To: design team
Subject: kick-off, 90 degree pneumatic rotary actuator

We supply automation components to machine builders. They want a small air-driven swivel for grippers, levers, flaps and small valves that move between two positions. We plan 20,000 a year.

Performance
- 90 degrees between fixed end positions, each repeating within 1 degree.
- 5 N m at 6 bar and 6.7 N m at 8 bar, rated as air torque before friction.
- 3 full cycles a second at 6 bar with a light lever. A heavy one, up to 0.012 kg m2, is throttled to one second a stroke.
- 60 N across the output shaft at the middle of its key, and 40 N along it.
- It must start at 2 bar. Supply is 2 to 8 bar, filtered to ISO 8573-1 class 7:4:4, at 0 to 60 °C. Valve and throttles are the customer's.

Interfaces, fixed by customers' machines
- Output: 10 mm shaft, parallel key 4 x 4 to DIN 6885, lever hubs up to 24 mm wide.
- Other end: 8 mm square for a sensor or stop lever 8 mm thick.
- Mounting from either end: three M4 threads on a 56 mm circle and a 25 h8 centring boss. Nothing else may stand above the mounting faces around the boss.
- Two M5 air ports on the same side of the body.

Limits
- 125 mm long over the shaft, 75 mm across the body, 600 g.

We have turning, milling, grinding and assembly in house. Our regular suppliers cover sheet metal, forging, plastics and rubber, extrusions, castings of all kinds, sintered parts, springs, plating, painting and catalogue components.

Please come back with a layout, the sums behind it, and a verdict on each point above, including anything that only a test can settle.

---

**How big the chamber must be**

A vane on the shaft turns it directly, without a rack or gears. Its air torque is pressure times chamber length times half the difference of the squared radii. For 5 N m at 0.6 N/mm2 I need about 8,330 mm3 per radian.

The mounting circle limits the bore. The M4 holes stand at radius 28 and are cored 5 mm wide at the joint, so their inner edges are at 25.5. A joint with a centring ring and a seal must fit inside that, which leaves a bore of 45. The hub needs 23 for a splined shaft, a hard core and a soft skin. Then 45 x (22.5² - 11.5²) / 2 = 8,415 mm3, or about 8,330 less the 3 mm corner radii, with a chamber 45 long. That gives 5.0 N m at 6 bar and 6.7 at 8 bar.

Two opposed vanes would halve the length and cancel the side load on the shaft. But their wiping edges add up to 2 x (22.5 + 22) = 89 mm against 45 + 22 = 67 for one vane, and they need two dividers. The single vane already fits the length limit, so I take it and let the bearings carry the side load.

At mid-swing that load acts on the line from the divider's foot to the blade's tip: 34 x 45 x 0.8 = 1,220 N at 8 bar, or 610 N a bearing. The customer's 60 N, 22 mm outside the front bearing, adds 85 N there. A 6900 ball bearing (10 x 22 x 6) has a static rating of about 1,270 N. Plain bushes would stand the load, but with a friction coefficient of 0.1 they would take 918 N x 0.1 x 5 mm = 0.46 N m at 6 bar, nearly a tenth of the output.

**The body and its joint**

A deep cup with a flat lid would put the joint in the chamber's corner, where the lips need a smooth radius. Two cups that meet near the middle keep both corners whole, and the lips cross only a shallow groove in the bore. Both cups are aluminium A380, die-cast, then turned inside. Zinc casts as well, but I estimate the aluminium pair at 270 g, and at 2.4 times the density zinc would pass 600 g alone. The 10 mm wall invites porosity just where I bore, so six oval pockets in each cup, 25 deep, core it from the joint. The stops and divider are separate pieces, because cast-in ones would stop a tool from turning the bore.

Three M4 x 50 screws close the body. Ears outside would widen it, and the wall has room between the mounting holes, so they run through the wall on a 55 circle, with heads and nuts sunk in hexagon pockets below the faces. At 3 kN each they hold 9 kN, against 0.8 x π/4 x 48.6² = 1.5 kN from the air.

The front shell has a stepped spigot. Its foot centres the halves in a 48.6 recess, and its 47 nose carries a 46 x 1 O-ring squeezed 20 percent. That gland runs right round, so any slit at the nose would let air from one chamber to the other. The spigot is therefore 3.53 high in a recess 3.50 deep, each within 0.01, and its end always lands first. If it carried all 9 kN on its 0.5 mm wide ring (73 mm2), it would see 124 MPa on average, against a yield of about 160. But at 60 °C the aluminium outgrows the screws by about 0.02 mm and tightens them further, so the ring could yield. Its peak pressure must be worked out, and the ring widened if need be.

**Lips, vane and divider**

Thin TPU lips that lean toward the air seal the sliding faces, so that pressure closes them. On blade and divider they come in pairs, since pressure reverses. Squeeze is 0.4 mm on floors and hub and 0.3 on the bore. A flared rim at each end of the hub wipes the floor and keeps air from the bearings.

The vane's core is PA6-GF30 moulded on the shaft, with the TPU moulded over the core. Six flutes carry the torque, and a groove locks the core lengthwise. At the blade's root the bending is 0.8 x 45 x 11 x 6.1 N mm on a section 39.4 x 4.5, or 18 MPa, against 25 to 35 in fatigue. That leaves out the fillet's notch, the shock of landing and the heat, so the blade's life isn't shown until a fuller sum includes them, and its root must be thickened if need be.

The divider takes 11 x 45 x 0.8 = 396 N, alternately from each side, between tenons about 48 mm apart. Its 4.5 mm spine alone would see over 100 MPa. A keel 18 mm wide through its ribs brings plain bending to about 17 MPa, before any stress raiser. Because the load reverses, the tenons are pressed 0.08 mm tight into milled slots; with play they would hammer.

A stop is only ever pushed one way, so loose tenons in cast pockets will do. The pockets are offset so that this play adds nothing to the swing. Two identical ribbed segments land the blade. Air passes between their ribs and reaches the blade at rest. The blade's soft flanks touch half a degree early, and I estimate that they give that much at 6 bar.

**Shaft and air**

The shaft is C45, turned, milled, ground and nickel-plated. Under the keyway a 7.5 mm circle is left, and 6.7 N m makes 81 MPa of shear there. The bearings sit between collars on the shaft and shoulders in the bosses, so 40 N either way goes straight into a shell. A TPU dust lip stands outside each bearing.

Each shell has one M5 port 13 degrees off the top. Facing each other, the shells put these on opposite sides of the divider. A stroke sweeps 13 cm3, so 3 Hz at 6 bar takes about 33 litres of free air a minute, plus the dead volume, through two 2.5 mm passages. There are no cables, and hoses are the customer's.

**Putting it together**

Dust seals go into both shells, then the dowel and O-ring on the front one. The bearings are pressed on the finished rotor by their inner rings and slide into the shells, so no fitting force passes through the balls. The divider can't pass the hub's rims, so it is held against the hub and both go in together. The stop segments follow, either way round, then the rear shell, nuts, screws and key. For service the body opens with three screws, but the divider must be pulled from its slots, and a worn vane means a new rotor.

**Verdict against the brief**

- Torque: met only as rounded, 5.0 and 6.7 N m of air torque, with nothing to spare. I estimate that friction takes 0.5 N m at 6 bar.
- Swing and 1 degree repeatability: 89 degrees between first touches, and 90 once the cushions give half a degree at each end. That give varies with pressure; to be tested.
- 3 Hz: to be tested.
- 0.012 kg m2 at one second: it arrives with about 15 mJ at mean speed; to be tested. At 3 Hz the same energy allows only 0.0003 kg m2.
- 60 N and 40 N: met, with about 700 N on the worse bearing.
- Start at 2 bar: air gives 1.67 N m on the whole blade, but less while it lies on a stop's ribs, against an estimated 0.5 to break away; to be tested.
- Pressure range, air quality and 0 to 60 °C: leakage and lip wear to be tested; the strength of spigot, blade and divider at 60 °C still to be shown.
- Shaft, key and square: met, with 27.2 mm of shaft beyond the boss and a square 9 long.
- Mounting, boss and ports: met from both ends, with three M4 on 56, a 24.98 boss (25 h8 allows 24.967 to 25), heads and nuts below the faces, and both M5 ports on top.
- Size: met, 110.2 long and 66.7 over the port band.
- Mass: estimated at about 450 g; to be weighed.
- 20,000 a year: suits die-casting and moulding; not costed.

Some weak spots remain. Only 1.05 mm of wall stands between O-ring gland and screw holes, and 0.7 at the gland's mouth, so those holes must be drilled true to the bore. The spigot needs its 0.01 mm limits. The divider has little margin in fatigue, and its tenons may creep loose. Both points stay open: the stress at its notches and the tenons' grip after long use at 60 °C must be settled before release, with a thicker keel or tighter tenons if they fall short. With both ports vented, only friction holds the lever. That I don't accept where a lever could drop on someone, so the instructions for the drive, still to be written, must require such a lever to be balanced, or held by a lock on the customer's machine. They mustn't allow shutting the air in at the ports instead, because it would leak away past the lips.

design.py (build123d, millimetres) builds the pieces and their assembly, and ends with product, the parts list, where each made piece names the folder of its shop programs. Its other words: bodies: what moves as one, the first standing still; joins: how the copies of a body hold; joints: a tree, each at 0 in the pose drawn; stops: copies that meet at the end of a range; order: each copy with the way it comes from, and how far; show: about six seconds of the product at work; stands: false if it is held, hung or bolted down; mounted: what a wall, door or bench holds; in_place: wound, tied or threaded where it sits; carries: the load of its use; yearly: how many are made in a year; spec: the ratings, loads, sizes and flows of such a product; drives: what moves each axis; tools: tool points with their payload; tolerances: datums, sizes and fits that matter, by piece.

FILE: design.py
"""Pneumatic single-vane rotary drive, size 25: 90 degrees, 5 N m at 6 bar.

Every piece is built about the shaft as its z axis, with y toward the ports and z = 0 at the joint between the shells.
"""
from math import cos, degrees, radians, sin, sqrt, tan

from build123d import *


# Shell, outside; heights count from the joint
body_d = 65.7
wall_draft = 1
face_z = 28
pad_z = 30
boss_z = 33
edge_r = 0.3
boss_d = 25  # machined to h8 and left bare, for a 25 H7 centring bore
boss_play = 0.02
ring_line_d = 18.2
ring_line_depth = 0.15
opening_d = 12
band_w = 24.8
band_rise = 1
pad_w = 11
pad_nose = 19.2
pad_nose_r = 15
edge_break = 0.2  # on the pads and band
blend_r = 0.4  # along the band, and at the corners of pads and hexagon pockets

# Mounting holes and tie screws. At 2.5 N m each 8.8 screw pulls 3 kN; its stretch over 11 diameters keeps it tight
top_angle = 90
mount_circle = 56
mount_thread = 4
mount_pitch = 0.7
mount_sink_d = 5
mount_thread_l = 12
mount_core_d = 5
screw_circle = 55
screw_d = 4
screw_l = 50
screw_hole_d = 4.3
head_d, head_h, socket_af, socket_depth = 7, 4, 3, 2.2
nut_af, nut_h = 7, 3.2
pocket_af = 7.2  # takes head or nut after casting scatter and paint
head_pocket = 5.5
nut_pocket = 4.2

# The wall is too thick to die-cast solid, so it is cored from the joint
wall_core_r, wall_core_l, wall_core_w, wall_core_depth = 28.3, 9.5, 5, 25
wall_core_draft = 1.5

# Air ports, one in each shell: M5 x 0.8 for a push-in fitting with a 4 long thread and an 8 mm sealing ring
port_angle = 13
port_z = 7.5
port_thread = 5
port_pitch = 0.8
port_spot_d = 8.5
port_spot_depth = 0.5
port_sink_d = 5.4
port_drill_d = 4.2
port_thread_l = 5.5
port_drill_l = 7.5
passage_d = 2.5

# Chamber: 0.6 N/mm2 x 45 x (22.5^2 - 11.5^2) / 2, less the corners, gives 5.0 N m
swing = 90
cushion = 0.5  # the blade meets its stop so many degrees early, and its flank gives that much at 6 bar
bore_d = 45
floor_z = 22.5
corner_r = 3
hub_d = 23
squeeze = 0.3  # of the seals on the bore, of the divider's collars and of the dust lips
lead_in = 0.3
bore_lead, bore_lead_l = 0.4, 1.5  # at both mouths of the bore; the seals swell into the groove that they leave

# Stepped spigot: its foot centres the shells, its nose carries an O-ring 46 x 1, stretched 2 percent
spigot_d = 48.6
spigot_h = 3.5
spigot_play = 0.04
spigot_nip = 0.03  # its end always lands before the joint faces, so no slit lets air through the gland round blade and divider
spigot_band = 0.01  # plus or minus, on the spigot's height and on the recess's depth
nose_d, nose_l, nose_break = 47, 1.4, 0.1
cord_d = 1
gland_lead, gland_lead_l = 0.35, 0.8

# Dowel ISO 2338 3 m6 x 12, which clocks the shells before the tenons meet their mortises
dowel_d, dowel_l = 3, 12
dowel_circle, dowel_angle = 57, 283
dowel_tight, dowel_play = 0.02, 0.03
dowel_drill_d = 2.8
dowel_drill_past = 1

# Ball bearing 6900-2RS and the dust seal before it
bearing_d, bearing_w = 22, 6
inner_ring_d, outer_ring_bore = 13.8, 14.4
bearing_z = 24
bearing_play = 0.01  # H7 seat: the bearings are pressed on the shaft, and slide into the shells
dust_seal_d, dust_seal_w = 16, 2
dust_lip_t = 0.7
dust_seal_z = 30.2
dust_seat_d = 15.7

# Shaft; z runs toward the square
overall_l = 110.2
shaft_d = 10  # over the nickel
journal_tight = 0.004  # k5 in the bearings
end_play = 0.01  # g7 beyond them
rear_end = 50
front_end = rear_end - overall_l
end_chamfer = 0.3
square_af = 8
square_l = 9
square_chamfer = 0.6
square_face_d = 7.8
centre_d, centre_sink_d = 2.5, 5.3  # 60 degree centre holes, for turning and grinding
centre_depth = 3.5
end_thread, end_pitch, end_thread_l, end_drill_l = 3, 0.5, 9, 11
key_w, key_l = 4, 16  # parallel key DIN 6885 A 4 x 4 x 16
keyway_depth = 2.5
keyway_tight = 0.02  # P9
key_z = front_end + 3 + key_l / 2
end_float = 0.04  # the bearings' width tolerance can only add to it
collar_d = 12
collar_z = bearing_z - end_float / 2

# Spline of six round flutes, three cut from each side. The vane's core is moulded on it, and the groove round its middle
# locks the core lengthwise
spline_teeth, spline_d, spline_root, flute_d = 6, 15, 12.2, 6
lock_groove_w, lock_groove_d = 3, 12.4

# Vane; all three kinds of moulded seal are 85 Shore A and run in grease
core_d = 20
core_blade_t = 4.5
core_inset = 2.8
lock_hole_d, lock_hole_r, lock_holes, lock_hole_pitch = 3, 16, 4, 9
mould_draft = 0.5
flank_offset = 5.2
flank_draft = 2
flank_inset = 2
blade_neck_t = 4.8
gate_pad_d = 3

# Every sliding seal is one thin lip that leans toward the air, so that the air presses it on
lip_squeeze = 0.4  # on the floors and the hub
lip_reach, lip_land, lip_root_depth = 0.8, 0.3, 1.3
heel_back, heel_gap = 0.7, 0.5

# Divider
spine_t = 4.5
spine_inset = 2
bead_w, bead_h = 1.4, 0.7
divider_neck_t = 4
corner_block_w, corner_squeeze = 6.2, 0.15  # where its ends follow the flare of the hub's rims
seal_collar_w, seal_collar_l, seal_collar_r = 16, 9.2, 4
rib_t, rib_pitch, wing_ribs = 2.4, 5, 7
keel_t, keel_w = 3, 18
end_plate_w = 16.6
wall_play = 0.25
rib_root_r = 0.6
tenon_r, tenon_h, mortise_depth = 17, 3, 3.4
slot_r, slot_l, slot_w = 17.4, 12.5, 6.2  # its mortises are milled, and its tenons pressed in, because the load on them reverses
slot_tight = 0.08
divider_tenon_t = 5  # the tenon's outer side is flattened, to keep it thin

# Stop segments, alike at both ends and both flanks, so that they fit either way round
stop_angle = 10
stop_gaps = 8
stop_bore_d = 26.2
stop_play = 0.05  # a stop segment seats on the bore
web_t = 2.5
stop_half_w = 15.4
stop_parting = 16.2
stop_end_r = 20.2
tenon_l, tenon_w, tenon_corner = 5.5, 4.5, 1
tenon_draft = 3
tenon_play, tenon_radial_play = 0.15, 0.25
mortise_lead = 0.4

body_r, bore_r, hub_r, shaft_r = body_d / 2, bore_d / 2, hub_d / 2, shaft_d / 2
axis_height = body_r
port_seat_r = body_r + band_rise - port_z * tan(radians(wall_draft)) - port_spot_depth
mount_angles = [top_angle + 120 * k for k in range(3)]
screw_angles = [angle + 60 for angle in mount_angles]
wall_core_angles = [angle + 30 for angle in mount_angles + screw_angles]
thrust_angle = stop_angle - degrees(tenon_play / tenon_r)  # a stop's tenons lie on their loaded flanks, so their play adds nothing to the swing
mortise_angles = [thrust_angle, 180 - thrust_angle]
shoulder_z, boss_lip_z = bearing_z + bearing_w, dust_seal_z + dust_seal_w
seats = [((bearing_d + bearing_play) / 2, floor_z, shoulder_z), (dust_seat_d / 2, shoulder_z, boss_lip_z)]  # radius, mouth, end
core_z = floor_z - heel_gap
rim_r = hub_r + lip_reach + lip_land
flute_angles = [top_angle + 360 / spline_teeth * k for k in (-1, 0, 1)]
front_dowel = (dowel_angle, dowel_d - dowel_tight, dowel_l / 2)  # angle, diameter and depth of its hole
rear_dowel = (180 - dowel_angle, dowel_d + dowel_play, dowel_l / 2 + 1)
LOW = (Align.CENTER, Align.CENTER, Align.MIN)


def polar(r, angle):
    return r * cos(radians(angle)), r * sin(radians(angle))


def port_point(r):
    return (*polar(r, top_angle + port_angle), port_z)


def chamber_section(inset, inner=0):
    """One side of the chamber cut through the axis, from radius inner to inset short of its bore and floors."""
    with BuildSketch() as section:
        with Locations((inner, 0)):
            Rectangle(bore_r - inset - inner, 2 * (floor_z - inset), align=(Align.MIN, Align.CENTER))
        fillet(section.vertices().group_by(Axis.X)[-1], max(corner_r - inset, 1))
    return section.sketch


def chamber_room(inset, inner=0):
    with BuildPart() as room:
        with BuildSketch(Plane.XZ):
            add(chamber_section(inset, inner))
        revolve(axis=Axis.Z)
    return room.part


def joint_groove():
    """The shallow groove that both lead-ins leave in the closed bore, as (depth, z)."""
    return [(0, spigot_h + bore_lead_l), (bore_lead, spigot_h), (0, spigot_h - bore_lead_l)]


def lip(neck):
    """Heel, crest, tip and root of a lip on the side of a neck, as (across, height over the face that it wipes)."""
    return [(neck - heel_back, -heel_gap), (neck + lip_reach, lip_squeeze), (neck + lip_reach + lip_land, lip_squeeze - lip_land), (neck, -lip_root_depth)]


def both_sides(half):
    return half + [(-x, y) for x, y in half[::-1]]


def beyond_flank(turn):
    """All that lies outside the blade's right flank when the blade is turned from straight down."""
    with BuildSketch() as side:
        with PolarLocations(flank_offset, 1, turn - flank_draft):
            Rectangle(body_d, 2 * body_d, align=(Align.MIN, Align.CENTER))
    return side.sketch


def stop_mortise():
    """The cast pocket for a stop segment's tenon, on the x axis, with its lead-in."""
    slope = tan(radians(tenon_draft))
    levels = [(-corner_r, mortise_lead + corner_r * slope), (0, mortise_lead), (mortise_lead, -mortise_lead * slope), (mortise_depth, -mortise_depth * slope)]
    with BuildPart() as pocket:
        for depth, more in levels:
            with BuildSketch(Plane((tenon_r, 0, floor_z + depth))):
                RectangleRounded(tenon_l + 2 * (tenon_radial_play + more), tenon_w + 2 * (tenon_play + more), tenon_corner + tenon_play + more)
        loft(ruled=True)
    return pocket.part


def divider_mortise(stock):
    """The slot for the divider's tenon. Its lead-in is cast; below that, stock is left to mill."""
    slope = tan(radians(tenon_draft))
    levels = [(-corner_r, lead_in + corner_r * slope), (0, lead_in), (lead_in + stock, -stock), (mortise_depth - stock, -1.5 * stock)]
    with BuildPart() as slot:
        for depth, more in levels:
            with BuildSketch(Plane((0, slot_r, floor_z + depth))):
                SlotOverall(slot_l + 2 * more, slot_w + 2 * more)
        loft(ruled=True)
    return slot.part


def wall_core(stock):
    with BuildPart() as core:
        for z in (-stock, wall_core_depth):
            less = 2 * z * tan(radians(wall_core_draft))
            with BuildSketch(Plane.XY.offset(z)):
                with Locations((wall_core_r, 0)):
                    SlotOverall(wall_core_l - less, wall_core_w - less, rotation=90)
        loft(ruled=True)
    return core.part


def shell_casting(pocket_depth, stock=0):
    """The shell's outside and cored holes about a solid middle; stock raises the joint face, pads and boss."""
    slope = tan(radians(wall_draft))
    with BuildPart() as casting:
        with Locations((0, 0, -stock)):
            Cylinder(body_d, face_z + stock, align=LOW)
        # Two lower mounting pads
        with BuildSketch(Plane.XY.offset(face_z)) as pads:
            for angle in mount_angles[1:]:
                with PolarLocations(pad_nose + pad_nose_r, 1, angle):
                    Circle(pad_nose_r)
            with BuildSketch(mode=Mode.INTERSECT):
                for angle in mount_angles[1:]:
                    with PolarLocations(mount_circle / 2, 1, angle):
                        Rectangle(2 * pad_w, pad_w)
            fillet(pads.vertices().sort_by_distance((0, 0, face_z))[:4], blend_r)
        extrude(amount=pad_z + stock - face_z, taper=wall_draft)
        with Locations((0, 0, -stock)):
            Cone(body_r + stock * slope, body_r - boss_z * slope, boss_z + stock, align=LOW, mode=Mode.INTERSECT)
        # Port band, which is also the third pad
        with BuildPart() as band:
            with BuildSketch(Plane.XY.offset(-stock)):
                Circle(body_r + band_rise + stock * slope)
                Rectangle(band_w + 2 * stock * slope, body_d, align=(Align.CENTER, Align.MIN), mode=Mode.INTERSECT)
            extrude(amount=pad_z + 2 * stock, taper=wall_draft)
            fillet([edge for edge in band.edges().filter_by_position(Axis.Z, 1, face_z) if edge.center().Y > bore_r], blend_r)
        rim = casting.edges().filter_by(GeomType.CIRCLE).filter_by_position(Axis.Z, face_z - 0.01, face_z + 0.01)
        fillet([edge for edge in rim if edge.radius > body_r - band_rise], edge_r)
        if not stock:
            chamfer(casting.edges().group_by(Axis.Z)[-1], edge_break)
        # Centring boss, cast with draft and machined straight
        with BuildSketch(Plane.XY.offset(face_z)):
            Circle((boss_d - boss_play) / 2 + stock)
        extrude(amount=boss_z + stock - face_z, taper=2 * wall_draft if stock else 0)
        # Hexagon pockets for screw heads or nuts
        with BuildSketch(Plane.XY.offset(face_z)) as pockets:
            with Locations([polar(screw_circle / 2, angle) for angle in screw_angles]):
                RegularPolygon(pocket_af / 2 + pocket_depth * slope, 6, major_radius=False)
            fillet(pockets.vertices(), blend_r)
        extrude(amount=-pocket_depth, taper=wall_draft, mode=Mode.SUBTRACT)
        # Mounting holes, cored from the joint down to their threads
        with Locations([(*polar(mount_circle / 2, angle), -stock) for angle in mount_angles]):
            Cone(mount_core_d / 2, mount_thread / 2 + 0.1, pad_z - mount_thread_l + stock, align=LOW, mode=Mode.SUBTRACT)
        # Coring between the holes
        with Locations([Rot(0, 0, angle) for angle in wall_core_angles]):
            add(wall_core(stock), mode=Mode.SUBTRACT)
        # Mortises in the floor for the divider and the stop segments
        add(divider_mortise(stock / 2), mode=Mode.SUBTRACT)
        with Locations([Rot(0, 0, angle) for angle in mortise_angles]):
            add(stop_mortise(), mode=Mode.SUBTRACT)
    return casting.part


def shell_seats():
    """The turned steps from the floor outward, as (radius, z): bearing seat, dust seal seat, opening."""
    points = [point for r, mouth, end in seats for point in ((r + lead_in, mouth), (r, mouth + lead_in), (r, end))]
    return points + [(opening_d / 2, boss_lip_z), (opening_d / 2, boss_z)]


def bore_mouth(z):
    """The lead-in of a bore that begins at z, as (radius, z)."""
    return [(bore_r + bore_lead, z), (bore_r, z + bore_lead_l)]


def shell_recess():
    """The rear shell's recess for spigot and O-ring, as (radius, z) from the joint face to the bore."""
    return [(spigot_d / 2 + gland_lead, 0), (spigot_d / 2, gland_lead_l), (spigot_d / 2, spigot_h), *bore_mouth(spigot_h)]


def shell_spigot():
    """The outside of the front shell's spigot, as (radius, z) from its end to the joint face."""
    foot_r, nose_r, end, step = (spigot_d - spigot_play) / 2, nose_d / 2, -spigot_h - spigot_nip, nose_l - spigot_h
    return [(nose_r - nose_break, end), (nose_r, end + lead_in), (nose_r, step), (foot_r - nose_break, step), (foot_r, step + lead_in), (foot_r, 0)]


def shell(pocket_depth, dowel):
    with BuildPart() as body:
        add(shell_casting(pocket_depth))
        chamfer(body.edges().group_by(Axis.Z)[-1], lead_in)
        # Chamber, seats, and the ring line on the boss
        add(chamber_room(0), mode=Mode.SUBTRACT)
        with BuildSketch(Plane.XZ):
            Polygon((0, floor_z), *shell_seats(), (0, boss_z), align=None)
            with Locations((ring_line_d / 2, boss_z)):
                RegularPolygon(ring_line_depth, 4)
        revolve(axis=Axis.Z, mode=Mode.SUBTRACT)
        # Reamed hole for the dowel
        angle, hole_d, depth = dowel
        with Locations(Plane((*polar(dowel_circle / 2, angle), 0), z_dir=(0, 0, -1))):
            CounterSinkHole(hole_d / 2, hole_d / 2 + lead_in, depth, counter_sink_angle=90)
            Hole(dowel_drill_d / 2, depth + dowel_drill_past)
        # Mounting threads M4 and holes for the tie screws
        with Locations([(*polar(mount_circle / 2, angle), pad_z) for angle in mount_angles]):
            CounterSinkHole(mount_thread / 2, mount_sink_d / 2, counter_sink_angle=90)
        with Locations([polar(screw_circle / 2, angle) for angle in screw_angles]):
            Hole(screw_hole_d / 2)
        # Port: spot face, M5 thread, and the passage into the chamber
        with Locations(Plane(port_point(port_seat_r), z_dir=(*polar(1, top_angle + port_angle), 0))):
            Cylinder(port_spot_d / 2, 2 * port_spot_depth, align=LOW, mode=Mode.SUBTRACT)
            CounterSinkHole(port_thread / 2, port_sink_d / 2, port_thread_l, counter_sink_angle=90)
            Hole(port_drill_d / 2, port_drill_l)
            with Locations((0, 0, -port_drill_l)):
                CounterSinkHole(passage_d / 2, port_drill_d / 2, port_seat_r - port_drill_l - bore_r + 1, counter_sink_angle=140)
    return body.part


def make_front_shell():
    with BuildPart() as front:
        add(shell(head_pocket, front_dowel))
        # Spigot
        with BuildSketch(Plane.XZ):
            Polygon(*shell_spigot(), (bore_r, 0), *bore_mouth(-spigot_h - spigot_nip)[::-1], align=None)
        revolve(axis=Axis.Z)
    return front.part


def make_rear_shell():
    with BuildPart() as rear:
        add(shell(nut_pocket, rear_dowel))
        # Recess for the spigot and its O-ring
        with BuildSketch(Plane.XZ):
            Polygon((0, 0), *shell_recess(), (0, spigot_h + bore_lead_l), align=None)
        revolve(axis=Axis.Z, mode=Mode.SUBTRACT)
    return rear.part


def shaft_shoulder():
    """From a journal over the bearing's collar up to the spline, as (radius, z)."""
    return [(collar_d / 2, collar_z), (collar_d / 2, core_z), (spline_d / 2, core_z)]


def make_shaft():
    end_r, journal_r = (shaft_d - end_play) / 2, (shaft_d + journal_tight) / 2
    seat = [(end_r, shoulder_z + lead_in), (journal_r, shoulder_z), (journal_r, collar_z), *shaft_shoulder()]
    with BuildPart() as shaft:
        with BuildSketch(Plane.XZ):
            Polygon(
                (0, front_end), (end_r - end_chamfer, front_end), (end_r, front_end + end_chamfer),
                *[(r, -z) for r, z in seat], *seat[::-1],
                (end_r, rear_end - square_chamfer), (square_face_d / 2, rear_end), (0, rear_end),
                align=None,
            )
            with Locations((lock_groove_d / 2, 0)):
                Rectangle(spline_d, lock_groove_w, align=(Align.MIN, Align.CENTER), mode=Mode.SUBTRACT)
        revolve(axis=Axis.Z)
        # Spline
        with BuildSketch():
            with Locations([polar((spline_root + flute_d) / 2, angle) for angle in flute_angles]):
                Circle(flute_d / 2)
                Rectangle(flute_d, spline_d, align=(Align.CENTER, Align.MIN))
            mirror(about=Plane.XZ)
        extrude(amount=bearing_z, both=True, mode=Mode.SUBTRACT)
        # Square for a sensor or stop lever
        with BuildSketch(Plane.XY.offset(rear_end)):
            Circle(shaft_d)
            Rectangle(square_af, square_af, rotation=45, mode=Mode.SUBTRACT)
        extrude(amount=-square_l, mode=Mode.SUBTRACT)
        # Keyway to DIN 6885
        with BuildSketch(Plane.XZ.offset(shaft_r)):
            with Locations((0, key_z)):
                SlotOverall(key_l, key_w - keyway_tight, rotation=90)
        extrude(amount=-keyway_depth, mode=Mode.SUBTRACT)
        # Centre holes, the front one tapped M3
        with Locations((0, 0, rear_end)):
            CounterSinkHole(centre_d / 2, centre_sink_d / 2, centre_depth, counter_sink_angle=60)
        with Locations((0, 0, rear_end - centre_depth)):
            Cone(centre_d / 2, 0, centre_d / 2 / tan(radians(59)), rotation=(180, 0, 0), align=LOW, mode=Mode.SUBTRACT)
        with Locations(Plane((0, 0, front_end), z_dir=(0, 0, -1))):
            CounterSinkHole(end_thread / 2, centre_sink_d / 2, end_thread_l, counter_sink_angle=60)
            Hole(centre_d / 2, end_drill_l)
    return shaft.part


BLADE = Plane((0, 0, 0), x_dir=(0, -1, 0), z_dir=(-1, 0, 0))  # the blade's middle plane: x outward, y along the shaft


def vane_core_body():
    """Hub and blade of the hard core, with the holes that lock the seal to it."""
    with BuildPart() as core:
        Cylinder(core_d / 2, 2 * core_z)
        with BuildSketch(BLADE):
            add(chamber_section(core_inset))
            with Locations((lock_hole_r, 0)):
                with GridLocations(0, lock_hole_pitch, 1, lock_holes):
                    Circle(lock_hole_d / 2, mode=Mode.SUBTRACT)
        extrude(amount=core_blade_t / 2, both=True)
        roots = [edge for edge in core.edges().filter_by(Axis.Z) if abs(edge.center().Y + core_d / 2) < 1 and abs(edge.center().X) > 1]
        fillet(roots, 1.5)
    return core.part


def make_vane_core():
    with BuildPart() as core:
        add(vane_core_body())
        add(make_shaft(), mode=Mode.SUBTRACT)
    return core.part


def vane_rim():
    """The lip that flares from each end of the hub and wipes the floor, as (radius, z): heel, crest, tip, root."""
    return [(r, floor_z + height) for r, height in lip(hub_r)]


def vane_outside():
    """The vane as it leaves the second mould, with its middle filled."""
    heel, crest, tip, root = vane_rim()
    with BuildPart() as vane:
        # Blade; its soft flanks are the end cushions
        with BuildSketch():
            Rectangle(hub_d, bore_r, align=(Align.CENTER, Align.MAX))
            add(beyond_flank(0), mode=Mode.SUBTRACT)
            add(mirror(beyond_flank(0), Plane.YZ, mode=Mode.PRIVATE), mode=Mode.SUBTRACT)
        extrude(amount=floor_z, both=True)
        add(chamber_room(flank_inset), mode=Mode.INTERSECT)
        # Two lips round its free edges, one for each direction of pressure; they follow the groove at the joint
        start, neck = core_d / 2, blade_neck_t / 2
        end = sqrt((bore_r + squeeze) ** 2 - (neck + lip_reach) ** 2) - lip_squeeze
        swell = [(end + depth, z) for depth, z in joint_groove()]
        with BuildLine(BLADE) as path:
            FilletPolyline((start, floor_z), (end, floor_z), swell[0], radius=corner_r)
            Polyline(*swell)
            FilletPolyline(swell[-1], (end, -floor_z), (start, -floor_z), radius=corner_r)
        with BuildSketch(Plane((0, -start, floor_z), x_dir=(1, 0, 0), z_dir=(0, -1, 0))):
            Polygon(*both_sides([*lip(neck), (neck, -core_inset)]), align=None)
        sweep(path=path.line, transition=Transition.RIGHT)
        # Hub with both rims, into which the blade's lips run
        with BuildSketch(Plane.XZ):
            outline = [root, tip, (tip[0] - 2 * lip_land, tip[1] + 2 * lip_land), (0, tip[1] + 2 * lip_land)]
            Polygon(*[(r, -z) for r, z in outline[::-1]], *outline, align=None)
        revolve(axis=Axis.Z)
        with BuildSketch(Plane.XZ):
            past = (2 * crest[0] - heel[0], 2 * crest[1] - heel[1])
            Polygon((0, core_z), heel, past, (0, past[1]), align=None)
            mirror(about=Plane.XZ)
        revolve(axis=Axis.Z, mode=Mode.SUBTRACT)
        # Pad for the gate, clear of the divider's track
        with BuildSketch(Plane.YZ.offset(core_d / 2)):
            Circle(gate_pad_d / 2)
        extrude(amount=rim_r - core_d / 2)
    return vane.part


def make_vane_seal():
    with BuildPart() as seal:
        add(vane_outside())
        add(vane_core_body(), mode=Mode.SUBTRACT)
    return seal.part


def divider_keel():
    """One side of the web that runs through the ribs from end plate to end plate, and stiffens the spine against the air's push."""
    tip = keel_t / 2 - keel_w / 2 * tan(radians(wall_draft))
    last_rib, end = (wing_ribs - 1) * rib_pitch / 2, floor_z - spine_inset - rib_t / 2
    with BuildPart() as keel:
        with BuildSketch():
            with Locations((0, tenon_r)):
                Polygon((0, -keel_t / 2), (keel_w / 2, -tip), (keel_w / 2, tip), (0, keel_t / 2), align=None)
        extrude(amount=end, both=True)
        with BuildSketch(Plane.XZ):
            narrow = end_plate_w / 2 - 1
            Polygon((0, -end), (narrow, -end), (keel_w / 2, -last_rib), (keel_w / 2, last_rib), (narrow, end), (0, end), align=None)
        extrude(amount=-bore_r, mode=Mode.INTERSECT)
    return keel.part


def divider_end():
    """The end plate, which backs the seal's collar, and the tenon on it."""
    top = floor_z - spine_inset
    with BuildPart() as end:
        with BuildSketch(Plane.YZ):
            with Locations((tenon_r, top - rib_t / 2)):
                Rectangle(bore_r - hub_r - 2 * spine_inset, rib_t)
        extrude(amount=end_plate_w / 2, both=True)
        with BuildSketch(Plane((0, slot_r, top))) as section:
            SlotOverall(slot_l + slot_tight, slot_w + slot_tight)
            with Locations((0, divider_tenon_t - slot_w / 2)):
                Rectangle(2 * slot_l, slot_w, align=(Align.CENTER, Align.MIN), mode=Mode.SUBTRACT)
            fillet(section.vertices().group_by(Axis.Y)[-1], tenon_corner)
        extrude(amount=spine_inset + tenon_h)
        chamfer(end.edges().group_by(Axis.Z)[-1], mortise_lead)
        fillet(end.faces().filter_by(Plane.XY).sort_by(Axis.Z)[1].inner_wires()[0].edges(), rib_root_r)
    return end.part


def make_divider_core():
    with BuildPart() as core:
        # Wings: ribs that keep the divider square in the bore, with the air passing between them
        slope, inner, outer = tan(radians(wall_draft)), hub_r + spine_inset, bore_r - spine_inset
        with BuildSketch():
            Circle(bore_r - wall_play)
            add(beyond_flank(swing / 2 + 90), mode=Mode.INTERSECT)
            root, taper = spine_t / 2, bore_r * slope
            Polygon((root, inner), (root + bore_r, inner + taper), (root + bore_r, outer - taper), (root, outer), align=None, mode=Mode.INTERSECT)
        extrude(amount=floor_z, both=True)
        with BuildSketch(Plane.XZ):
            tip = rib_t / 2 - taper
            with GridLocations(0, rib_pitch, 1, wing_ribs):
                Polygon((0, -rib_t / 2), (bore_r, -tip), (bore_r, tip), (0, rib_t / 2), align=None)
        extrude(amount=-bore_r, mode=Mode.INTERSECT)
        add(divider_keel())
        mirror(about=Plane.YZ)
        # Spine
        with BuildSketch(Plane.YZ):
            with Locations((tenon_r, 0)):
                Rectangle(outer - inner, 2 * (floor_z - spine_inset) - rib_t)
        extrude(amount=spine_t / 2, both=True)
        roots = [edge for edge in core.edges().filter_by(Axis.Y) if abs(abs(edge.center().X) - root) < 0.01 and abs(edge.center().Z) < wing_ribs * rib_pitch / 2]
        fillet(roots, rib_root_r)
        # A plate and a tenon at each end
        with Locations(Rot(0, 0, 0), Rot(0, 180, 0)):
            add(divider_end())
    return core.part


def divider_lip():
    """The divider's right lip, laid round the hub, as (x, y): heel, crest, tip, root."""
    return [polar(hub_r - height, top_angle - degrees(across / hub_r)) for across, height in lip(divider_neck_t / 2)]


def rim_clearance():
    """The room that both rims sweep, less the squeeze of the divider's ends on them."""
    (tip_r, tip_z), (root_r, root_z) = [(r - corner_squeeze, z) for r, z in vane_rim()[2:]]
    start, top = (2 * root_r - tip_r, 2 * root_z - tip_z), floor_z + 1
    with BuildPart() as room:
        with BuildSketch(Plane.XZ):
            Polygon((0, start[1]), start, (tip_r, tip_z), (tip_r, top), (0, top), align=None)
            mirror(about=Plane.XZ)
        revolve(axis=Axis.Z)
    return room.part


def divider_band():
    """The soft band with its middle filled: two lips toward the hub, a bead toward the bore, a collar about each tenon."""
    foot = hub_r + spine_inset
    with BuildPart() as band:
        # Collar, and the block that closes the corner between hub and floor
        with BuildSketch(Plane((0, slot_r, floor_z + squeeze))):
            RectangleRounded(seal_collar_w, seal_collar_l, seal_collar_r)
        extrude(amount=-spine_inset - 2 * squeeze)
        with Locations((0, foot, floor_z - lip_root_depth)):
            Box(corner_block_w, 2 * spine_inset, lip_root_depth + squeeze, align=(Align.CENTER, Align.MAX, Align.MIN))
        mirror(about=Plane.XY)
        # Foot, as wide as the spine, and the bead on it
        with BuildSketch(Plane.YZ):
            add(chamber_section(bead_h, foot))
        extrude(amount=spine_t / 2, both=True)
        with BuildSketch(Plane.YZ):
            add(chamber_section(-1, foot))
        extrude(amount=bead_w / 2, both=True)
        # Lips
        with BuildSketch():
            Polygon(*both_sides([*divider_lip(), (spine_t / 2, foot)]), (0, hub_r + heel_gap), align=None)
        extrude(amount=floor_z, both=True)
        add(rim_clearance(), mode=Mode.SUBTRACT)
        # Bead and collars take the shape of the chamber, with its groove at the joint
        with BuildSketch(Plane.XZ):
            add(chamber_section(-squeeze))
            Polygon(*[(bore_r + squeeze + depth, z) for depth, z in joint_groove()[::-1]], align=None)
        revolve(axis=Axis.Z, mode=Mode.INTERSECT)
    return band.part


def make_divider_seal():
    with BuildPart() as seal:
        add(divider_band())
        add(make_divider_core(), mode=Mode.SUBTRACT)
    return seal.part


def stop_outline():
    """The stop segment, turned so that its tenon lies on x; either flank can stop the blade."""
    turn = swing / 2 - cushion - stop_angle
    with BuildSketch() as outline:
        Circle(bore_r - stop_play)
        Circle(stop_bore_d / 2, mode=Mode.SUBTRACT)
        add(beyond_flank(turn), mode=Mode.INTERSECT)
        add(mirror(beyond_flank(turn), Plane.XZ, mode=Mode.PRIVATE), mode=Mode.INTERSECT)
        Rectangle(body_d, 2 * stop_half_w, mode=Mode.INTERSECT)
    return outline.sketch


def stop_tenon():
    with BuildPart() as peg:
        with BuildSketch(Plane((tenon_r, 0, floor_z))):
            Rectangle(tenon_l, tenon_w)
        extrude(amount=tenon_h, taper=tenon_draft)
        fillet(peg.edges().group_by(Axis.Z)[1], tenon_corner)
        extrude(peg.faces().sort_by(Axis.Z)[0], amount=1)
        chamfer(peg.edges().group_by(Axis.Z)[-1], mortise_lead)
    return peg.part


def make_stop_segment():
    slope = tan(radians(mould_draft))
    with BuildPart() as stop:
        extrude(stop_outline(), amount=floor_z)
        # Ends drafted both ways from the parting, and bevelled to clear the chamber's corner
        end = floor_z - wall_play
        with BuildSketch(Plane.XZ):
            Polygon((0, 0), (bore_r, 0), (bore_r, end - (bore_r - stop_parting) * slope), (stop_parting, end), (0, end - stop_parting * slope), align=None)
        extrude(amount=bore_r, both=True, mode=Mode.INTERSECT)
        with Locations((0, 0, end)):
            Cone(stop_end_r + end, stop_end_r, end, align=(Align.CENTER, Align.CENTER, Align.MAX), mode=Mode.INTERSECT)
        # Air channels between the ribs, down to the web
        with BuildPart(mode=Mode.SUBTRACT) as channels:
            mouth = (rib_pitch - rib_t) / 2 + 0.1
            with BuildSketch(Plane.XZ):
                with GridLocations(0, rib_pitch, 1, stop_gaps):
                    Polygon((1, -mouth + bore_r * slope), (bore_r + 1, -mouth), (bore_r + 1, mouth), (1, mouth - bore_r * slope), align=None)
            extrude(amount=bore_r, both=True)
            Cylinder(stop_bore_d / 2 + web_t, 2 * floor_z, rotation=(0, 0, 180), mode=Mode.SUBTRACT)
            fillet(channels.edges().filter_by(GeomType.ELLIPSE), rib_root_r)
        add(stop_tenon())
        mirror(about=Plane.XY)
    return stop.part


def make_dust_seal():
    """A ring trapped between the bearing and the boss; its lip gives way outward, so no pressure builds behind it."""
    outer, foot, lip = dust_seal_d / 2, dust_seal_d / 2 - 1, shaft_r - squeeze
    with BuildPart() as seal:
        with BuildSketch(Plane.XZ):
            Polygon(
                (foot, 0), (outer, 0), (outer, dust_seal_w - lead_in), (outer - lead_in, dust_seal_w),
                (lip, dust_seal_w), (lip, dust_seal_w - dust_lip_t), (foot, dust_seal_w / 2),
                align=None,
            )
        revolve(axis=Axis.Z)
    return seal.part


# Bought parts, to their standard sizes


def make_key():
    with BuildPart() as key:
        with BuildSketch(Plane.XZ):
            SlotOverall(key_l, key_w, rotation=90)
        extrude(amount=key_w)
        chamfer(key.edges().group_by(Axis.Y)[0] + key.edges().group_by(Axis.Y)[-1], 0.2)
    return key.part


def make_bearing_inner_ring():
    with BuildPart() as ring:
        Cylinder(inner_ring_d / 2, bearing_w, align=LOW)
        Hole(shaft_r)
        chamfer(ring.edges().filter_by(GeomType.CIRCLE).group_by(SortBy.RADIUS)[0], lead_in)
    return ring.part


def make_bearing_outer_ring():
    # Balls, cage and both seals are drawn as one with the ring
    with BuildPart() as ring:
        Cylinder(bearing_d / 2, bearing_w, align=LOW)
        chamfer(ring.edges().filter_by(GeomType.CIRCLE), lead_in)
        Hole(outer_ring_bore / 2)
    return ring.part


def make_o_ring():
    """As it lies stretched on the spigot's nose."""
    with BuildPart() as ring:
        Torus((nose_d + cord_d) / 2, cord_d / 2)
    return ring.part


def make_dowel():
    with BuildPart() as dowel:
        Cylinder(dowel_d / 2, dowel_l, align=LOW)
        chamfer(dowel.edges().filter_by(GeomType.CIRCLE), lead_in)
    return dowel.part


def make_screw():
    with BuildPart() as screw:
        Cylinder(head_d / 2, head_h, align=LOW)
        fillet(screw.edges().sort_by(Axis.Z)[-1], 0.4)
        Cylinder(screw_d / 2, screw_l, align=(Align.CENTER, Align.CENTER, Align.MAX))
        chamfer(screw.edges().sort_by(Axis.Z)[0], 0.45)
        with BuildSketch(Plane.XY.offset(head_h)):
            RegularPolygon(socket_af / 2, 6, major_radius=False)
        extrude(amount=-socket_depth, mode=Mode.SUBTRACT)
        chamfer(screw.edges().group_by(Axis.Z)[-1].filter_by(GeomType.LINE), 0.15)
    return screw.part


def make_nut():
    with BuildPart() as nut:
        Cylinder(nut_af / 2 + 0.6, nut_h, align=LOW)
        chamfer(nut.edges().filter_by(GeomType.CIRCLE), 0.7)
        with BuildSketch():
            RegularPolygon(nut_af / 2, 6, major_radius=False)
        extrude(amount=nut_h, mode=Mode.INTERSECT)
        with Locations((0, 0, nut_h)):
            CounterSinkHole(screw_d / 2, screw_d / 2 + 0.5, counter_sink_angle=120)
    return nut.part


REAR = Location((0, 0, axis_height), (90, 0, 0))
FRONT = REAR * Rot(0, 180, 0)

if __name__ == "__main__":
    stop_segment, dust_seal, screw, nut = make_stop_segment(), make_dust_seal(), make_screw(), make_nut()
    inner_ring, outer_ring = make_bearing_inner_ring(), make_bearing_outer_ring()
    assembly = Compound(children=[
        FRONT * make_front_shell(),  # Front shell-1
        REAR * make_rear_shell(),  # Rear shell-1
        REAR * make_shaft(),  # Shaft-1
        REAR * Pos(0, keyway_depth - shaft_r, key_z) * make_key(),  # Key-1
        REAR * make_vane_core(),  # Vane core-1
        REAR * make_vane_seal(),  # Vane seal-1
        REAR * make_divider_core(),  # Divider core-1
        REAR * make_divider_seal(),  # Divider seal-1
        *[end * Rot(0, 0, stop_angle) * stop_segment for end in (FRONT, REAR)],  # Stop segment
        *[end * Pos(0, 0, bearing_z) * inner_ring for end in (FRONT, REAR)],  # Bearing inner ring
        *[end * Pos(0, 0, bearing_z) * outer_ring for end in (FRONT, REAR)],  # Bearing outer ring
        *[end * Pos(0, 0, dust_seal_z) * dust_seal for end in (FRONT, REAR)],  # Dust seal
        REAR * Pos(0, 0, spigot_h - nose_l / 2) * make_o_ring(),  # O-ring-1
        FRONT * Pos(*polar(dowel_circle / 2, dowel_angle), -dowel_l / 2) * make_dowel(),  # Dowel-1
        *[FRONT * Pos(*polar(screw_circle / 2, angle), face_z - head_pocket) * screw for angle in screw_angles],  # Screw
        *[REAR * Pos(*polar(screw_circle / 2, angle), face_z - nut_pocket) * nut for angle in screw_angles],  # Nut
    ])


def placed(end, point):
    return [round(v, 2) for v in (end * Pos(*point)).position]


def land_tolerance(z):
    """The ring where the spigot's end bears on the floor of the recess, measured from the joint face."""
    return {"features": [{"at": [0, (bore_r + bore_lead + nose_d / 2) / 2, z], "place": spigot_band, "ra": 0.8}]}


FROM_REAR, FROM_FRONT = [0, -1, 0], [0, 1, 0]
output_point = placed(REAR, (0, 0, key_z))

product = {
    "name": "Pneumatic rotary vane actuator, size 25, 90 degrees",
    "yearly": 20000,
    "pieces": {
        "Front shell": {"folder": "front_shell", "material": "aluminium A380", "finish": "#d2d3d5 paint", "inside": "aluminium"},
        "Rear shell": {"folder": "rear_shell", "material": "aluminium A380", "finish": "#d2d3d5 paint", "inside": "aluminium"},
        "Shaft": {"folder": "shaft", "material": "steel C45", "finish": "nickel"},
        "Vane core": {"folder": "vane_core", "material": "PA6-GF30", "finish": "dark grey plastic"},
        "Vane seal": {"folder": "vane_seal", "material": "TPU", "finish": "black rubber"},
        "Divider core": {"folder": "divider_core", "material": "PA6-GF30", "finish": "#f1efe6 plastic"},
        "Divider seal": {"folder": "divider_seal", "material": "TPU", "finish": "#e4dfcc plastic"},
        "Stop segment": {"folder": "stop_segment", "material": "PA6-GF30", "finish": "#f1efe6 plastic"},
        "Dust seal": {"folder": "dust_seal", "material": "TPU", "finish": "black rubber"},
        "Key": {"bought": "parallel key DIN 6885 A 4x4x16", "material": "steel C45", "finish": "steel", "grams": 1.9},
        # Both bearings are the sealed 6900-2RS
        "Bearing inner ring": {"bought": "BEARING 6900"},
        "Bearing outer ring": {"bought": "BEARING 6900"},
        "O-ring": {"bought": "ORING 46x1", "material": "rubber NBR"},
        "Dowel": {"bought": "ISO2338 3x12"},
        "Screw": {"bought": "ISO4762 M4x50", "finish": "zinc steel"},
        "Nut": {"bought": "ISO4032 M4", "finish": "zinc steel"},
    },
    "bodies": {
        "housing": ["Front shell-1", "Rear shell-1"],
        "rotor": ["Shaft-1", "Key-1", "Vane core-1", "Vane seal-1", "Bearing inner ring-1", "Bearing inner ring-2"],
    },
    "joins": [
        ["Vane core-1", "Shaft-1", "overmould"],
        ["Vane seal-1", "Vane core-1", "overmould"],
        ["Divider seal-1", "Divider core-1", "overmould"],
        ["Key-1", "Shaft-1", "press"],
        ["Bearing inner ring-1", "Shaft-1", "press"],
        ["Bearing inner ring-2", "Shaft-1", "press"],
        ["Divider core-1", "Front shell-1", "press"],
        ["Divider core-1", "Rear shell-1", "press"],
        ["Dowel-1", "Front shell-1", "press"],
        ["Dust seal-1", "Front shell-1", "press"],
        ["Dust seal-2", "Rear shell-1", "press"],
    ],
    "tolerances": {"Front shell": land_tolerance(-spigot_h - spigot_nip), "Rear shell": land_tolerance(spigot_h)},
    "joints": [{"name": "swivel", "type": "hinge", "on": "housing", "moves": "rotor", "at": [0, 0, axis_height], "axis": FROM_REAR, "range": [-swing / 2, swing / 2]}],
    # The blade's soft flank touches half a degree before these angles, and rests at them at 6 bar
    "stops": [
        {"joint": "swivel", "at": -swing / 2, "between": ["Vane seal-1", "Stop segment-1"]},
        {"joint": "swivel", "at": swing / 2, "between": ["Vane seal-1", "Stop segment-2"]},
    ],
    # Supply: air at 2 to 8 bar from an outside 5/2 valve. Air in the rear shell's port turns the swivel toward +45, in the front shell's toward -45.
    # The drive has no cables, boards, brake or sensors.
    "drives": [{"joint": "swivel", "by": ["Front shell-1", "Vane core-1"], "rated": 5, "peak": 6.7, "speed": 540}],
    "tools": [{"on": "Shaft-1", "at": output_point, "payload_kg": 4}],
    "order": [
        {"put": ["Front shell-1"]},
        {"put": ["Dust seal-1"], "from": FROM_REAR, "travel": 40},
        {"put": ["Dowel-1"], "from": FROM_REAR, "travel": 15},
        {"put": ["O-ring-1"], "from": FROM_REAR, "travel": 10},
        # The vane's core and both seals are injected round their inserts, so they have no way in of their own
        {"group": "rotor", "steps": [
            {"put": ["Shaft-1"]},
            {"put": ["Vane core-1"], "from": FROM_REAR, "travel": 80},
            {"put": ["Vane seal-1"], "in_place": "poured"},
            # A sleeve presses each bearing on by its inner ring
            {"put": ["Bearing outer ring-1", "Bearing inner ring-1"], "from": FROM_FRONT, "travel": 40},
            {"put": ["Bearing outer ring-2", "Bearing inner ring-2"], "from": FROM_REAR, "travel": 30},
        ]},
        {"group": "divider", "steps": [{"put": ["Divider core-1"]}, {"put": ["Divider seal-1"], "in_place": "poured"}]},
        # The divider can't slide past the hub's rim, so it is held on the hub and both go in together
        {"group": "rotor and divider", "steps": [{"put": ["@rotor"]}, {"put": ["@divider"], "from": [0, 0, 1], "travel": 20}]},
        {"put": ["@rotor and divider"], "from": FROM_REAR, "travel": 70},
        {"put": ["Stop segment-1", "Stop segment-2"], "from": FROM_REAR, "travel": 80},
        {"group": "rear half", "steps": [{"put": ["Rear shell-1"]}, {"put": ["Dust seal-2"], "from": FROM_FRONT, "travel": 40}]},
        {"put": ["@rear half"], "from": FROM_REAR, "travel": 55},
        {"put": ["Nut-1", "Nut-2", "Nut-3"], "from": FROM_REAR, "travel": 10},
        {"put": ["Screw-1", "Screw-2", "Screw-3"], "from": FROM_FRONT, "travel": 60},
        {"put": ["Key-1"], "from": [0, 0, -1], "travel": 10},
    ],
    "show": [
        {"move": {"swivel": swing / 2}, "seconds": 0.8},
        {"move": {"swivel": -swing / 2}, "seconds": 1.4},
        {"move": {"swivel": swing / 2}, "seconds": 1.4},
        {"move": {"swivel": -swing / 2}, "seconds": 0.8},
        {"move": {"swivel": swing / 2}, "seconds": 0.8},
        {"move": {"swivel": 0}, "seconds": 0.8},
    ],
    "stands": False,
    "mounted": ["Front shell-1"],
    "carries": [{"on": ["Shaft-1"], "newtons": 60}],
    "spec": {
        "size": [body_d, overall_l, body_d + band_rise],
        "grams": 502,
        "mates": [["Front shell-1", "M5"], ["Rear shell-1", "M5"], ["Front shell-1", "PCD 56"], ["Rear shell-1", "PCD 56"]],
        "loads": [
            {"on": "Shaft-1", "newtons": 60, "way": [0, 0, -1], "at": output_point},
            {"on": "Shaft-1", "newtons": 40, "way": FROM_REAR, "at": output_point},
            {"joint": "swivel", "newton_metres": 6.7},
            {"in": "Front shell-1", "bar": 8},
            {"in": "Rear shell-1", "bar": 8},
        ],
        # Each port feeds the shut room on its side of the blade, and vents it again; "out" is a point in that room
        "flows": [
            {"of": "air", "bar": 8, "in": placed(end, port_point(port_seat_r - 1)), "out": placed(end, (*polar(tenon_r, 235), 0)), "open": {"swivel": 0}, "bore": 2}
            for end in (FRONT, REAR)
        ],
    },
}
